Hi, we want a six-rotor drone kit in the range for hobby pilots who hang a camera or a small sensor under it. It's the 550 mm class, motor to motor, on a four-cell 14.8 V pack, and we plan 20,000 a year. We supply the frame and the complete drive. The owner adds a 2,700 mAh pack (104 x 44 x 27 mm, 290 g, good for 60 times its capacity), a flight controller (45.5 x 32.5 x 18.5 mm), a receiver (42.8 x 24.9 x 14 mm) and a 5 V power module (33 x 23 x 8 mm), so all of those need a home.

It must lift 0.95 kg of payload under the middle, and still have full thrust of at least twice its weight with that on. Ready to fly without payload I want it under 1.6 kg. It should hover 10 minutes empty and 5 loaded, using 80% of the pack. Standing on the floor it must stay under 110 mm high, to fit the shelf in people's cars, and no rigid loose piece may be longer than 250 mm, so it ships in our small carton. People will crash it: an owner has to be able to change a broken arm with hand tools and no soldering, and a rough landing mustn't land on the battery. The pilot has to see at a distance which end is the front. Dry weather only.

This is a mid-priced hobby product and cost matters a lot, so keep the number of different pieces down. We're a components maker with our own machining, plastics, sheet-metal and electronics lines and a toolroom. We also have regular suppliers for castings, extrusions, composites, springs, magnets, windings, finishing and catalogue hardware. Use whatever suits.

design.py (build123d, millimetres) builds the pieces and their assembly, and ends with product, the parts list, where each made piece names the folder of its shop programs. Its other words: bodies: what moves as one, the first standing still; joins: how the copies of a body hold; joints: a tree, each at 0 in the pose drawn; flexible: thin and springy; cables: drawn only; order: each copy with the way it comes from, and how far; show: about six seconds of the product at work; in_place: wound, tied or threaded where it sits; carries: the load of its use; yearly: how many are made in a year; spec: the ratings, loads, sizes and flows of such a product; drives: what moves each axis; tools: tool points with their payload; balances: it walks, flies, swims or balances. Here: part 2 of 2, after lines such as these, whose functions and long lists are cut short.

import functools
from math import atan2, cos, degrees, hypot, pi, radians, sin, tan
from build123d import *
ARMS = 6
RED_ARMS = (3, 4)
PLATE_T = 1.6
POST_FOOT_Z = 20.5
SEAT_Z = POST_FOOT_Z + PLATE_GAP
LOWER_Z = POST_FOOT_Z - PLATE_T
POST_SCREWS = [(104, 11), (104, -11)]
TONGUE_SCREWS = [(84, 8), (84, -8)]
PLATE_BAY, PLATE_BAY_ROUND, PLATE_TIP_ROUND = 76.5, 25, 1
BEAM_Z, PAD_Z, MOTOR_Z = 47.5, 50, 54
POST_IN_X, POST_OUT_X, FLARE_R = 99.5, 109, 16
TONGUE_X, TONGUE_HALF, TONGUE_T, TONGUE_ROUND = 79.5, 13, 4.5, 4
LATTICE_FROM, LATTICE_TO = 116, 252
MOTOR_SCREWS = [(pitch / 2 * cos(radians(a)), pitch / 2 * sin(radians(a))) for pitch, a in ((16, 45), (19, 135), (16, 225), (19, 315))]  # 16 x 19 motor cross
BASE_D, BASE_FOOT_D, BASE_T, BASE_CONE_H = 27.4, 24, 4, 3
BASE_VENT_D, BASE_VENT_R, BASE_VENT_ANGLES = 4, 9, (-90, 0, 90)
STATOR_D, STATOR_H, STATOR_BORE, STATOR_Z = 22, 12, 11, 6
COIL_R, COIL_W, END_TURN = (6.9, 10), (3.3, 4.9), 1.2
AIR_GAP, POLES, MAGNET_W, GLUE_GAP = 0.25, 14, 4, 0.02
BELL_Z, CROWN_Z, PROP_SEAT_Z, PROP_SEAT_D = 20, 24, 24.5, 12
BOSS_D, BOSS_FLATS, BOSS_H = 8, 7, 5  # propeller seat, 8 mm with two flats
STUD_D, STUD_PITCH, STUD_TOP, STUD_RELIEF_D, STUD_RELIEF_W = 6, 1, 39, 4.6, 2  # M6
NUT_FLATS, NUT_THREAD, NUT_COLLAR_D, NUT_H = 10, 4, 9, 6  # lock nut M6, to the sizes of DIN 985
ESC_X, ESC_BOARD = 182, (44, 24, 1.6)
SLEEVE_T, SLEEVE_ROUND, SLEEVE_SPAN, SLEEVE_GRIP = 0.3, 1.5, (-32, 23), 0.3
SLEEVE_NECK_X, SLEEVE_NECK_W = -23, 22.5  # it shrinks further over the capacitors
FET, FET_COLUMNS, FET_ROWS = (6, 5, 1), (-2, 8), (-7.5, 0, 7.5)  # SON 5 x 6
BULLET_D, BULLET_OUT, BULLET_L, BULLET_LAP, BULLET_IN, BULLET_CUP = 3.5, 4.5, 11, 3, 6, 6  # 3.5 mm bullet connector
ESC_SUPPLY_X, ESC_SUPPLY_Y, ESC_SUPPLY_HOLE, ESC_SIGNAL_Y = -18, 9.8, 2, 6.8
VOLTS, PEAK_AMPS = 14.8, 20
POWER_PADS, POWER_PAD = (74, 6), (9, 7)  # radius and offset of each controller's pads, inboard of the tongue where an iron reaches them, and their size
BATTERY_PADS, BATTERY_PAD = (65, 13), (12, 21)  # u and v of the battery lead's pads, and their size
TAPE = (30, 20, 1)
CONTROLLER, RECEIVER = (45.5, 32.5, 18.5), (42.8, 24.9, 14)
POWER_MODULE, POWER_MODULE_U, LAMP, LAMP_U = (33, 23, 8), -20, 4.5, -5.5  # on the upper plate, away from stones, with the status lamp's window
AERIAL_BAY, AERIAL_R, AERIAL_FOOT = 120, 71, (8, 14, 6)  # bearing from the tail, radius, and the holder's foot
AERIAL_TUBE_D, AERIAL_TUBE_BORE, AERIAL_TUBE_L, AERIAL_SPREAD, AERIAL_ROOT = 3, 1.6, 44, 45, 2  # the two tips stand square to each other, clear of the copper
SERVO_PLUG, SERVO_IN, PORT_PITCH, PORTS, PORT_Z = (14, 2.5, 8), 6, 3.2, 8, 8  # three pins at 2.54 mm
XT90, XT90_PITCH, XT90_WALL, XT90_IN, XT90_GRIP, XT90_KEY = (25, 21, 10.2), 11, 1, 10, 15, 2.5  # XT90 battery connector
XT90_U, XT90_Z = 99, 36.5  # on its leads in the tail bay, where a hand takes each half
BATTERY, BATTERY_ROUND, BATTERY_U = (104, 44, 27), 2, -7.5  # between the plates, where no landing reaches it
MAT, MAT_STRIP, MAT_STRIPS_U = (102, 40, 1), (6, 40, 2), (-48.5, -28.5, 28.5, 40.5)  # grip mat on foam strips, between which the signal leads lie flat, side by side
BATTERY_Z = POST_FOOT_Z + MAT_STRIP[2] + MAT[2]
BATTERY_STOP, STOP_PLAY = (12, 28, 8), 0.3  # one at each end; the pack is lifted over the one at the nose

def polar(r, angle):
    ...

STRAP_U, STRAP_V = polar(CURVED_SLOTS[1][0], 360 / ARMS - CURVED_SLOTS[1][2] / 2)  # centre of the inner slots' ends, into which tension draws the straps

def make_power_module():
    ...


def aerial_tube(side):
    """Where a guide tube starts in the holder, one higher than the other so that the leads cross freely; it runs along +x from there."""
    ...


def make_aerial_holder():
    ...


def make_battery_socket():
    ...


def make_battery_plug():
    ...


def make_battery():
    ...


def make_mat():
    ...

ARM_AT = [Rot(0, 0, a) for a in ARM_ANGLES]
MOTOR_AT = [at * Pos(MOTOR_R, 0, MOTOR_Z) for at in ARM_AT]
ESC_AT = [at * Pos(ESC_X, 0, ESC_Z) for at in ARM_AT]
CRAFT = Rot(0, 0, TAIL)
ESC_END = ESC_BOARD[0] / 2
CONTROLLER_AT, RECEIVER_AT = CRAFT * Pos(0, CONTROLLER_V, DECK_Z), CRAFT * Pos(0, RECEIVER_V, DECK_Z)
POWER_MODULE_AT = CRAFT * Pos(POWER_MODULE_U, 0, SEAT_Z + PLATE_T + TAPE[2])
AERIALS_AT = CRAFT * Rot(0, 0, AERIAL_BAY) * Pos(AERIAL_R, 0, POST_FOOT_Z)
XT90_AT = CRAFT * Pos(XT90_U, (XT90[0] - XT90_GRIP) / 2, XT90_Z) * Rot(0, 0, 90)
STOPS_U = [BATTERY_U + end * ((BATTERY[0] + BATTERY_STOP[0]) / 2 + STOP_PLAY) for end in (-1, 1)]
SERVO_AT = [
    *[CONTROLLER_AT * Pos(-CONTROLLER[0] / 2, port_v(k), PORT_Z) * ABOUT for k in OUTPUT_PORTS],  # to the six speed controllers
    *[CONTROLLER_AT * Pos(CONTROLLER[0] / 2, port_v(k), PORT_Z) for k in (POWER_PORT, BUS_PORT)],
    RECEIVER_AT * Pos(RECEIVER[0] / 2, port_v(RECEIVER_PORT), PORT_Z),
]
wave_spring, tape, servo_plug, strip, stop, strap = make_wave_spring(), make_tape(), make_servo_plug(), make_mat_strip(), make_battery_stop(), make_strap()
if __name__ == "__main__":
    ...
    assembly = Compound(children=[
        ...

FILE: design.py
        POWER_MODULE_AT * make_power_module(),  # Power module-1
        *[at * servo_plug for at in SERVO_AT],  # Signal plug
        AERIALS_AT * make_aerial_holder(),  # Aerial holder-1
        XT90_AT * make_battery_socket(),  # Battery socket-1
        XT90_AT * make_battery_plug(),  # Battery plug-1
        *[CRAFT * Pos(u, 0, POST_FOOT_Z) * strip for u in MAT_STRIPS_U],  # Foam strip
        CRAFT * Pos(BATTERY_U, 0, BATTERY_Z - MAT[2]) * make_mat(),  # Battery mat-1
        *[CRAFT * Pos(u, 0, POST_FOOT_Z) * stop for u in STOPS_U],  # Battery stop
        CRAFT * Pos(BATTERY_U, 0, BATTERY_Z) * make_battery(),  # Battery-1
        *[CRAFT * Pos(end * STRAP_U, 0, POST_FOOT_Z) * strap for end in (-1, 1)],  # Battery strap
    ])


# ---------------------------------------------------------------- product
def spot(at, x, y, z):
    return [round(v, 3) for v in (at * Pos(x, y, z)).position]


def way(at, x, y, z):
    return [round(v, 4) for v in ((at * Pos(x, y, z)).position - at.position).normalized()]


def cable(d, finish, *stations):
    """Each station: the place it is measured from, a point and the cable's direction there."""
    return {"d": d, "finish": finish, "through": [["frame", spot(at, *point), way(at, *toward)] for at, point, toward in stations]}


def copies(name, k, each=1, skip=0):
    """The copies of a piece that belong to arm k, where each arm has so many."""
    return [f"{name}-{skip + k * each + i + 1}" for i in range(each)]


def one(name, k):
    return f"{name}-{k + 1}"


def coloured(name, k):
    return f"Red {name}-{RED_ARMS.index(k) + 1}" if k in RED_ARMS else f"White {name}-{k + 1 - sum(r < k for r in RED_ARMS)}"


def propeller(k):
    return f"Propeller {'CW' if k % 2 else 'CCW'}-{k // 2 + 1}"


def put(names, toward=None, travel=40):
    return {"put": names if isinstance(names, list) else [names], **({"from": toward, "travel": travel} if toward else {})}


UP, DOWN, OUT, IN = [0, 0, 1], [0, 0, -1], (1, 0, 0), (-1, 0, 0)
UPPER_INSERTS, LOWER_INSERTS = len(POST_SCREWS + TONGUE_SCREWS), len(POST_SCREWS)


def arm_joins(k):
    arm, board, base, shaft, bell, ring = coloured("arm", k), *(one(n, k) for n in ("ESC board", "Motor base", "Motor shaft", "Bell top", "Flux ring"))
    return [
        *[[n, arm, "press"] for n in copies("Insert", k, UPPER_INSERTS) + copies("Insert", k, LOWER_INSERTS, ARMS * UPPER_INSERTS)],  # set hot, and held by a knurl that isn't drawn
        *[[n, base, "glue"] for n in copies("Bearing outer ring", k, 2)],  # retaining compound
        [one("Stator core", k), base, "glue"],
        [shaft, bell, "press"],
        [ring, bell, "press"],  # up to the shoulder
        [ring, bell, "glue"],  # retaining compound on skirt and shoulder
        *[[n, ring, "glue"] for n in copies("Magnet", k, POLES)],
        [one("Shaft clip", k), shaft, "snap"],
        [one("Propeller nut", k), bell, "press"],  # its nylon ring grips the stud, and a spanner undoes it; frame and motor screws have medium thread locker, unlisted
        *[[n, board, "solder"] for n in copies("Power transistor", k, 6) + copies("Capacitor", k, 2) + copies("Bullet socket", k, 3)],
        *[[one("Gap pad", k), n, "glue"] for n in copies("Power transistor", k, 6) + [one("Heat spreader", k)]],
        *[[a, b, "press"] for a, b in zip(copies("Bullet plug", k, 3), copies("Bullet socket", k, 3))],  # sprung contacts, pulled apart by hand
        [one("ESC sleeve", k), board, "clamp"],  # shrunk on with hot air
        [coloured("cable tie", k), arm, "tie"],
        [coloured("cable tie", k), one("ESC sleeve", k), "tie"],
    ]


def arm_groups(k):
    """Rotor, motor, speed controller and arm are each built on the bench."""
    outward, inward, n = way(ARM_AT[k], *OUT), way(ARM_AT[k], *IN), k + 1
    inner, outer = copies("Bearing inner ring", k, 2), copies("Bearing outer ring", k, 2)
    return [
        {"group": f"rotor {n}", "steps": [
            put(one("Bell top", k)), put(one("Flux ring", k), DOWN, 10), put(copies("Magnet", k, POLES), DOWN, 20), put(one("Motor shaft", k), DOWN, 30),
        ]},
        {"group": f"motor {n}", "steps": [
            put(one("Motor base", k)), put([outer[0], inner[0]], DOWN, 10), put([outer[1], inner[1]], UP, 10), put([one("Stator core", k), one("Stator winding", k)], UP, 20),
            put(one("Wave spring", k), UP, 10), put(f"@rotor {n}", UP, 30), put(one("Thrust washer", k), DOWN, 10), put(one("Shaft clip", k), inward, 20),
        ]},
        {"group": f"controller {n}", "steps": [
            put(one("ESC board", k)), put(copies("Power transistor", k, 6), DOWN, 10), put(copies("Capacitor", k, 2), UP, 10), put(copies("Bullet socket", k, 3), outward, 10),
            put(one("Gap pad", k), DOWN, 10), put(one("Heat spreader", k), DOWN, 10), put(one("ESC sleeve", k), inward, 70),
        ]},
        {"group": f"arm {n}", "steps": [
            put(coloured("arm", k)), put(copies("Insert", k, UPPER_INSERTS), UP, 10), put(copies("Insert", k, LOWER_INSERTS, ARMS * UPPER_INSERTS), DOWN, 10),
            put(f"@motor {n}", UP, 20), put(copies("Motor screw", k, 4), DOWN, 60),
        ]},
    ]


def controller_steps(k):
    """The speed controller's leads are already soldered to the bare plate, and the arm's arch has come down over them."""
    return [put(f"@controller {k + 1}", DOWN, 20), {"put": [coloured("cable tie", k)], "in_place": "tied"}, put(copies("Bullet plug", k, 3), way(ARM_AT[k], *OUT), 10)]


def arm_cables(k):
    at, esc, motor = ARM_AT[k], ESC_AT[k], MOTOR_AT[k]
    plug_end, rise_x = ESC_END + BULLET_L - BULLET_LAP + BULLET_CUP, LATTICE_TO - 5
    phases = [
        cable(1.7, "black rubber", (esc, (plug_end, y, ESC_BOARD[2] / 2), OUT), (at, (rise_x - 9, cell_y, BEAM_Z - 4.5), OUT), (at, (rise_x, cell_y, BEAM_Z + 2), (0.45, 0, 1)),
              (at, (rise_x + 9, (2 * cell_y + motor_y) / 3, MOTOR_Z + 2), OUT), (motor, (-BASE_VENT_R + 0.5, motor_y, STATOR_Z - END_TURN), (1, 0, 1)))
        for y, cell_y, motor_y in zip(FET_ROWS, (-3, 2.3, 4.1), (-1.9, 0, 1.9))
    ]
    supply = [
        cable(2.4, finish, (esc, (ESC_SUPPLY_X, side * ESC_SUPPLY_Y, ESC_BOARD[2] + 1.2), IN), (esc, (SLEEVE_SPAN[0], side * (SLEEVE_NECK_W / 2 - 1.8), ESC_BOARD[2] + 0.9), (-1, -side * 0.05, 0)),
              (at, (POST_OUT_X + 8, side * 3, 33), (-1, 0, -0.45)), (at, (POST_IN_X - 2, side * 3, 25), (-1, 0, -0.3)), (at, (POWER_PADS[0], side * POWER_PADS[1], POST_FOOT_Z + 1.2), IN))
        for side, finish in ((1, "red rubber"), (-1, "black rubber"))
    ]
    signal = cable(SIGNAL_D, "dark brown rubber", (esc, (-ESC_END + 2, ESC_SIGNAL_Y, ESC_BOARD[2] + 0.7), IN), (esc, (SLEEVE_SPAN[0] - 3, ESC_SIGNAL_Y, ESC_BOARD[2] + 1.3), (-1, -0.1, 0)),
                   (at, (POST_OUT_X + 12, 0, SIGNAL_Z), IN), (at, (TONGUE_X + 4, 0, SIGNAL_Z), IN), *[(CRAFT, *station) for station in SIGNAL_WAYS[k]], (SERVO_AT[k], PLUG_BACK, IN))
    return [*phases, *supply, signal]


def under_the_mat(u):
    """A flat lead's way across the pack's bay, between two foam strips."""
    return [((u, side * MAT[1] / 2, POST_FOOT_Z + MAT_STRIP[2] / 2), BACK) for side in (1, -1)]


def craft_cables():
    """The pack's leads and the plate's, the power module's, the receiver's serial bus and its two aerials."""
    end, pad_z, bend = (XT90[0] + XT90_GRIP) / 2, POST_FOOT_Z + MAIN_D / 2, (XT90_U - BATTERY_PADS[0]) / 2

    def loop(v, angle, z, hand, climb=0):
        """A station on the half circle that leads into either end of the connector."""
        du, dv = polar(bend, angle)
        return CRAFT, (XT90_U - bend + du, v + dv, z), (*polar(1, angle + hand * 90), climb)

    poles = [(-1, XT90_Z - XT90_PITCH / 2, "red rubber"), (1, XT90_Z + XT90_PITCH / 2, "black rubber")]
    pack = [
        cable(MAIN_D, finish, (CRAFT, (BATTERY_U + BATTERY[0] / 2, BATTERY[1] / 2 - MAIN_D, z), OUT), *[loop(end, angle, z, -1) for angle in (90, 45, 0)])
        for _, z, finish in poles
    ]
    main = [
        cable(MAIN_D, finish, (CRAFT, (BATTERY_PADS[0], side * BATTERY_PADS[1] + MAIN_D, pad_z), BACK),
              *[loop(-end, angle, z - below, 1, climb) for angle, below, climb in ((180, 6.5, 0.35), (225, 2.5, 0.2), (270, 0.5, 0.1), (315, 0, 0), (360, 0, 0))])
        for side, z, finish in poles
    ]
    # The module's leads leave toward the nose and turn back over the plate's tail edge: so they are long enough to lay the plate aside.
    module_u, module_z = POWER_MODULE_U - POWER_MODULE[0] / 2, SEAT_Z + PLATE_T + TAPE[2] + POWER_MODULE[2] / 2
    edge_u, lead_z = PLATE_BAY + 3, SEAT_Z + PLATE_T + 1.4
    feed = [
        cable(1.6, finish, (CRAFT, (module_u, side * 8, module_z), IN), (CRAFT, (module_u - 8.5, side * 13.5, lead_z + 1.8), (0, side, 0)), (CRAFT, (module_u, side * 19, lead_z), OUT),
              (CRAFT, (edge_u, side * 8, lead_z), OUT), (CRAFT, (edge_u + 6.5, side * 9, lead_z - 6.5), DOWN), (CRAFT, (BATTERY_PADS[0] + 4, side * 11, POST_FOOT_Z + 0.8), (-1, 0, -0.6)))
        for side, _, finish in poles
    ]
    five_volts = cable(SIGNAL_D, "orange rubber", (CRAFT, (module_u, 0, module_z), IN), (CRAFT, (module_u - 14, -12, lead_z + 1.8), BACK), (CRAFT, (module_u, -24, lead_z), OUT),
                       (CRAFT, (edge_u, -15, lead_z), OUT), (CRAFT, (edge_u + 6.5, -15.5, lead_z - 6.5), DOWN), (CRAFT, (BATTERY_PADS[0] + 4, -16, 44), (-1, -0.5, 0)),
                       (SERVO_AT[6], (PLUG_BACK[0] + 14, 4, 2), (-1, -0.7, -0.3)), (SERVO_AT[6], PLUG_BACK, IN))
    bus = cable(SIGNAL_D, "dark brown rubber", (SERVO_AT[8], PLUG_BACK, OUT), *[(CRAFT, *station) for station in [((35.5, 33, 27), (0, -1, -0.6)), *under_the_mat(CROSSING_U), ((36.5, -31, 25.5), (0, -1, 0.7))]],
                (SERVO_AT[7], PLUG_BACK, IN))
    aerials = [
        cable(1.2, "grey rubber", (RECEIVER_AT, (-RECEIVER[0] / 2, 4 - side * 4, (AERIAL_FOOT[2] + side * AERIAL_TUBE_BORE) / 2), IN), *[(AERIALS_AT * aerial_tube(side), (x, 0, 0), OUT) for x in (-2, AERIAL_TUBE_L - 1)])
        for side in (-1, 1)
    ]
    return [*pack, *main, *feed, five_volts, bus, *aerials]


PLUG_BACK, ACROSS, BACK = (SERVO_PLUG[0] - SERVO_IN, 0, 0), (0, 1, 0), (0, -1, 0)
MAIN_D, SIGNAL_D, SIGNAL_Z = 5.4, 1.3, 39  # 10 AWG silicone lead; a flat three-core lead
CROSSING_U, CROSSING_PITCH = 35, 4  # the first lead beyond each strap, and the room that a flat lead takes
SIGNAL_WAYS = [  # point and direction, arm by arm; three leads cross under the mat, so that none lies in the pack's way
    [((48, -47, 43), IN), ((-24, -51, 43), IN), ((-38, -51, 36), DOWN)],
    [((52, 44, SIGNAL_Z), IN), ((-20, 42, SIGNAL_Z), IN), ((-35, 33, 28), (0, -1, -1)), *under_the_mat(-CROSSING_U), ((-37, -29, 25), (0, -1, 0.9))],
    [((-20, 52, SIGNAL_Z), (-1, -0.6, -0.1)), ((-39, 35, 28), (0, -1, -0.9)), *under_the_mat(-CROSSING_U - CROSSING_PITCH), ((-39, -31, 25.5), (0, -1, 0.7))],
    [((-54, 43, 35), (1, -0.2, -0.5)), ((-43, 31, 25), (0, -1, -0.7)), *under_the_mat(-CROSSING_U - 2 * CROSSING_PITCH), ((-43, -33, 26), (0, -1, 0.6))],
    [],
    [((-22, -66, 37), (-1, 0.2, -0.1)), ((-42, -55, 31), (0, 1, -0.2))],
]
TAPED = [("Lower plate-1", "Flight controller-1"), ("Lower plate-1", "Receiver-1"), ("Upper plate-1", "Power module-1")]
STRIPS, STOPS, STRAPS = copies("Foam strip", 0, len(MAT_STRIPS_U)), copies("Battery stop", 0, 2), copies("Battery strap", 0, 2)
STATOR = "wound stator 2212 for a brushless outrunner motor, 12 teeth, 920 KV, 16 A"

product = {
    "name": "Hexacopter drone, 550 mm frame kit",
    "yearly": 20000,
    "pieces": {
        "Lower plate": {"folder": "lower_plate", "material": "FR4", "finish": "black plastic"},
        "Upper plate": {"folder": "upper_plate", "material": "FR4", "finish": "black plastic"},
        "White arm": {"folder": "arm", "material": "PA6-GF30", "finish": "#f2f1ec plastic"},
        "Red arm": {"folder": "arm", "material": "PA6-GF30", "finish": "#a81c1c plastic"},
        "Insert": {"bought": "INSERT M2.5x4"},
        "Frame screw": {"bought": "ISO7380 M2.5x6", "finish": "stainless steel"},
        "Motor screw": {"bought": "ISO4762 M3x8", "finish": "stainless steel"},
        "Motor base": {"folder": "motor_base", "material": "aluminium 6061-T6", "finish": "#9c1420 anodised aluminium",
                       "threads": [{"male": False, "d": 3, "pitch": 0.5, "from": [x, y, 0], "to": [x, y, BASE_T]} for x, y in MOTOR_SCREWS]},
        "Stator core": {"bought": STATOR, "material": "electrical steel", "finish": "grey steel", "grams": 13},
        "Stator winding": {"bought": STATOR, "material": "copper", "finish": "copper", "grams": 9},
        "Bearing outer ring": {"bought": "BEARING 684"},
        "Bearing inner ring": {"bought": "BEARING 684"},
        "Motor shaft": {"folder": "motor_shaft", "material": "stainless steel 420", "finish": "stainless steel"},
        "Bell top": {"folder": "bell_top", "material": "aluminium 6061-T6", "finish": "#9c1420 anodised aluminium",
                     "threads": [{"male": True, "d": STUD_D, "pitch": STUD_PITCH, "from": [0, 0, PROP_SEAT_Z + BOSS_H + STUD_RELIEF_W], "to": [0, 0, STUD_TOP]}]},
        "Flux ring": {"folder": "flux_ring", "material": "mild steel S235", "finish": "black paint"},
        "Magnet": {"bought": "arc magnet N42SH, R12.73 x R11.25 x 4 wide x 12", "material": "neodymium", "finish": "nickel", "grams": 0.54},
        "Wave spring": {"bought": "crest-to-crest wave spring for a 4 mm shaft, 11 turns, free height 4.2, solid height 1.65, 4.15 N/mm", "material": "spring steel", "finish": "bright steel", "grams": 0.15, "flexible": True},
        "Thrust washer": {"bought": "shim washer 4 x 5.6 x 0.3, brass", "material": "brass", "finish": "brass", "grams": 0.03},
        "Shaft clip": {"bought": "DIN6799 3.2"},
        "Propeller CCW": {"folder": "propeller_ccw", "material": "PA6-GF30", "finish": "#262626 plastic"},
        "Propeller CW": {"folder": "propeller_cw", "material": "PA6-GF30", "finish": "#262626 plastic"},
        "Propeller washer": {"bought": "ISO7089 M6", "finish": "stainless steel"},
        "Propeller nut": {"bought": "aluminium lock nut M6 with nylon ring, 10 mm across flats, 6 high", "material": "aluminium", "finish": "polished aluminium", "grams": 0.8,
                          "threads": [{"male": False, "d": STUD_D, "pitch": STUD_PITCH, "from": [0, 0, 0], "to": [0, 0, NUT_THREAD]}]},
        "ESC board": {"folder": "esc_board", "material": "FR4", "finish": "blue plastic"},
        "Power transistor": {"bought": "MOSFET CSD17577Q5A, 30 V 60 A, SON 5 x 6", "material": "epoxy", "finish": "black plastic", "grams": 0.1},
        "Gap pad": {"bought": "adhesive thermal pad 18 x 20.6 x 0.5, 3 W/mK", "material": "silicone", "finish": "grey rubber", "grams": 0.5},
        "Heat spreader": {"folder": "heat_spreader", "material": "aluminium 1050-H14", "finish": "aluminium"},
        "Capacitor": {"bought": "electrolytic capacitor 220 uF 25 V, low ESR, 6.3 x 11", "material": "aluminium", "finish": "black plastic", "grams": 0.5},
        "Bullet socket": {"bought": "bullet connector socket 3.5 mm, 40 A, board-edge tail, sleeved", "material": "brass", "finish": "white plastic", "grams": 0.7},
        "Bullet plug": {"bought": "bullet connector plug 3.5 mm, 40 A, sleeved", "material": "brass", "finish": "black plastic", "grams": 0.7},
        "ESC sleeve": {"bought": "heat-shrink sleeve 36 mm flat x 55", "material": "PVC", "finish": "white plastic", "grams": 1.3, "flexible": True},
        "White cable tie": {"bought": "cable tie 2.5 x 160, nylon, 80 N", "material": "pa66", "finish": "#f2f1ec plastic", "grams": 0.3, "flexible": True},
        "Red cable tie": {"bought": "cable tie 2.5 x 160, red nylon, 80 N", "material": "pa66", "finish": "#a81c1c plastic", "grams": 0.3, "flexible": True},
        "Foam tape": {"bought": "double-sided foam tape pad 30 x 20 x 1", "material": "foam", "finish": "dark grey rubber", "grams": 0.3},
        "Flight controller": {"bought": "multirotor flight controller with gyroscopes, accelerometers and barometer, 5 V 1.5 W", "material": "ABS", "finish": "black plastic", "grams": 27},
        "Power module": {"bought": "power module 7.4 to 26 V in, 5 V 3 A out, with status lamp and low-voltage alarm", "material": "ABS", "finish": "black plastic", "grams": 20},
        "Receiver": {"bought": "radio receiver 2.4 GHz, 6 channels and serial bus, two aerials, 5 V", "material": "ABS", "finish": "black plastic", "grams": 9.5},
        "Aerial holder": {"bought": "self-adhesive V holder with two guide tubes, 90 degrees", "material": "ABS", "finish": "black plastic", "grams": 1.2},
        "Signal plug": {"bought": "keyed servo plug, 3 pins, 2.54 mm", "material": "PA6", "finish": "black plastic", "grams": 0.4},
        "Battery socket": {"bought": "XT90 cable connector, shrouded half, 90 A, 150 A burst", "material": "PA6", "finish": "black plastic", "grams": 7},
        "Battery plug": {"bought": "XT90 cable plug, 90 A, 150 A burst", "material": "PA6", "finish": "black plastic", "grams": 7},
        "Battery": {"bought": "lithium polymer flight battery pack 4S 14.8 V 2700 mAh 60C, with 10 AWG leads and balance lead", "material": "lithium polymer", "finish": "black plastic", "grams": 290},
        "Foam strip": {"bought": "double-sided foam tape strip 40 x 6 x 2", "material": "foam", "finish": "dark grey rubber", "grams": 0.2},
        "Battery mat": {"bought": "self-adhesive anti-slip battery mat 102 x 40 x 1", "material": "polyurethane", "finish": "black rubber", "grams": 4.5},
        "Battery stop": {"bought": "self-adhesive rubber bumper 28 x 12 x 8", "material": "polyurethane", "finish": "black rubber", "grams": 3},
        "Battery strap": {"bought": "hook-and-loop strap 10 x 200", "material": "fabric", "finish": "black fabric", "grams": 1.2},
    },
    "bodies": {
        "frame": ["Lower plate-1"],
        **{f"rotor {k + 1}": [
            *[one(n, k) for n in ("Bell top", "Motor shaft", "Flux ring", "Wave spring", "Thrust washer", "Shaft clip", "Propeller washer", "Propeller nut")],
            propeller(k), *copies("Bearing inner ring", k, 2), *copies("Magnet", k, POLES),
        ] for k in range(ARMS)},
    },
    "joins": [
        *[join for k in range(ARMS) for join in arm_joins(k)],
        *[[one("Foam tape", k), n, "glue"] for k, pair in enumerate(TAPED) for n in pair],
        *[[one("Signal plug", k), "Flight controller-1" if k < len(SERVO_AT) - 1 else "Receiver-1", "press"] for k in range(len(SERVO_AT))],  # held by their contacts
        *[[n, "Lower plate-1", "glue"] for n in ("Aerial holder-1", *STRIPS, *STOPS)],
        *[[n, "Battery mat-1", "glue"] for n in STRIPS],
        ["Battery plug-1", "Battery socket-1", "press"],  # held by its contacts
        *[[strap, n, "tie"] for strap in STRAPS for n in ("Lower plate-1", "Battery-1")],
    ],
    "joints": [{"name": f"rotor {k + 1}", "type": "hinge", "on": "frame", "moves": f"rotor {k + 1}", "at": spot(MOTOR_AT[k], 0, 0, STATOR_Z), "axis": UP} for k in range(ARMS)],
    # 920 rpm/V is 0.0104 N m/A: 0.16 N m at 15 A, 0.21 N m at 20 A for seconds. On 13.7 V at the motor, the propeller takes 0.13 N m at 11,000 rpm and lifts 9 N or more.
    "drives": [{"joint": f"rotor {k + 1}", "by": [one("Stator core", k), one("Flux ring", k)], "rated": 0.16, "peak": 0.21, "speed": 11000 * 6, "brake": False} for k in range(ARMS)],
    # A payload's bracket shares the twelve post screws under the lower plate, where there is no live copper; the copper also keeps clear of every slot.
    "tools": [{"on": "Lower plate-1", "at": [0, 0, LOWER_Z], "payload_kg": 0.95}],
    "carries": [{"on": ["Lower plate-1"], "newtons": 9.3}],
    "balances": True,
    # Battery rail: 14.8 V from the 4S pack (162 A), through the XT90 and 10 AWG leads into the lower plate's two copper faces.
    #   11 A in hover, 22 A with the payload, 79 A at full throttle (93 A while the pack is fresh), and 120 A with all six motors at their peak.
    #   Each arm: pads on the lower plate -> two 16 AWG leads -> 30 A speed controller -> three bullet connectors -> motor winding, 15 A.
    #   The controller senses the rotor on the idle phase: there is no encoder and no brake. It ramps the throttle, and opens its bridges when a blocked rotor gives no signal.
    # 5 V rail: 3 A from the power module, which is soldered to the battery lead's pads -> flight controller -> receiver over the serial-bus lead.
    # Signals: flight controller outputs 1 to 6 -> flat lead -> each speed controller's optocoupler. Gyroscopes, accelerometers and barometer are inside it.
    # Nothing cuts the supply in flight: pack and kit have no cut-out or fuse. The power module watches the voltage, and a low pack starts a landing.
    # Stop: there is no switch. The sticks disarm the motors, and parting the XT90 cuts every drive.
    "cables": [*[c for k in range(ARMS) for c in arm_cables(k)], *craft_cables()],  # a lead of several cores is drawn as one, at its thickness
    "order": [
        put("Lower plate-1"),
        *[step for k in range(ARMS) for step in (*arm_groups(k), put(f"@arm {k + 1}", UP))],
        put(copies("Frame screw", 0, ARMS * LOWER_INSERTS, ARMS * UPPER_INSERTS), DOWN, 15),
        *[step for k in range(ARMS) for step in controller_steps(k)],
        *[put(n, UP, 50) for k, (_, unit) in enumerate(TAPED[:2]) for n in (one("Foam tape", k), unit)],
        put(["Aerial holder-1", *STRIPS, *STOPS], UP, 50),
        put("Battery mat-1", UP, 50),
        put(copies("Signal plug", 0, ARMS), way(CRAFT, *IN), 15),
        put(copies("Signal plug", 0, 3, ARMS), way(CRAFT, *OUT), 15),
        put("Upper plate-1", UP),
        put(copies("Frame screw", 0, ARMS * UPPER_INSERTS), UP, 15),
        *[put(n, UP, 50) for n in ("Foam tape-3", "Power module-1")],
        put([propeller(k) for k in range(ARMS)], UP, 25),
        put(copies("Propeller washer", 0, ARMS), UP, 15),
        put(copies("Propeller nut", 0, ARMS), UP, 15),
        {"put": ["Battery-1"], "path": [[0, 0, POST_FOOT_Z + BATTERY_STOP[2] + STOP_PLAY - BATTERY_Z], spot(CRAFT, -150, 0, 0)]},
        {"put": STRAPS, "in_place": "threaded"},
        put("Battery socket-1", way(CRAFT, *OUT), 30),
        put("Battery plug-1", way(CRAFT, *ACROSS), 12),
    ],
    "show": [
        {"move": {f"rotor {k + 1}": turns * 360 * (-1) ** k for k in range(ARMS)}, "seconds": seconds, "steady": True} for turns, seconds in ((1, 1.5), (4, 1.5), (16, 3))
    ],
    # Mass: the 1,080 g kit, 65 g of flight electronics and the 290 g pack. Load: a rotor's full thrust on a fresh pack, alike on all six arms.
    "spec": {"grams": 1435, "volts": VOLTS, "loads": [{"on": "Bell top-1", "newtons": 11.6, "way": UP}]},
}
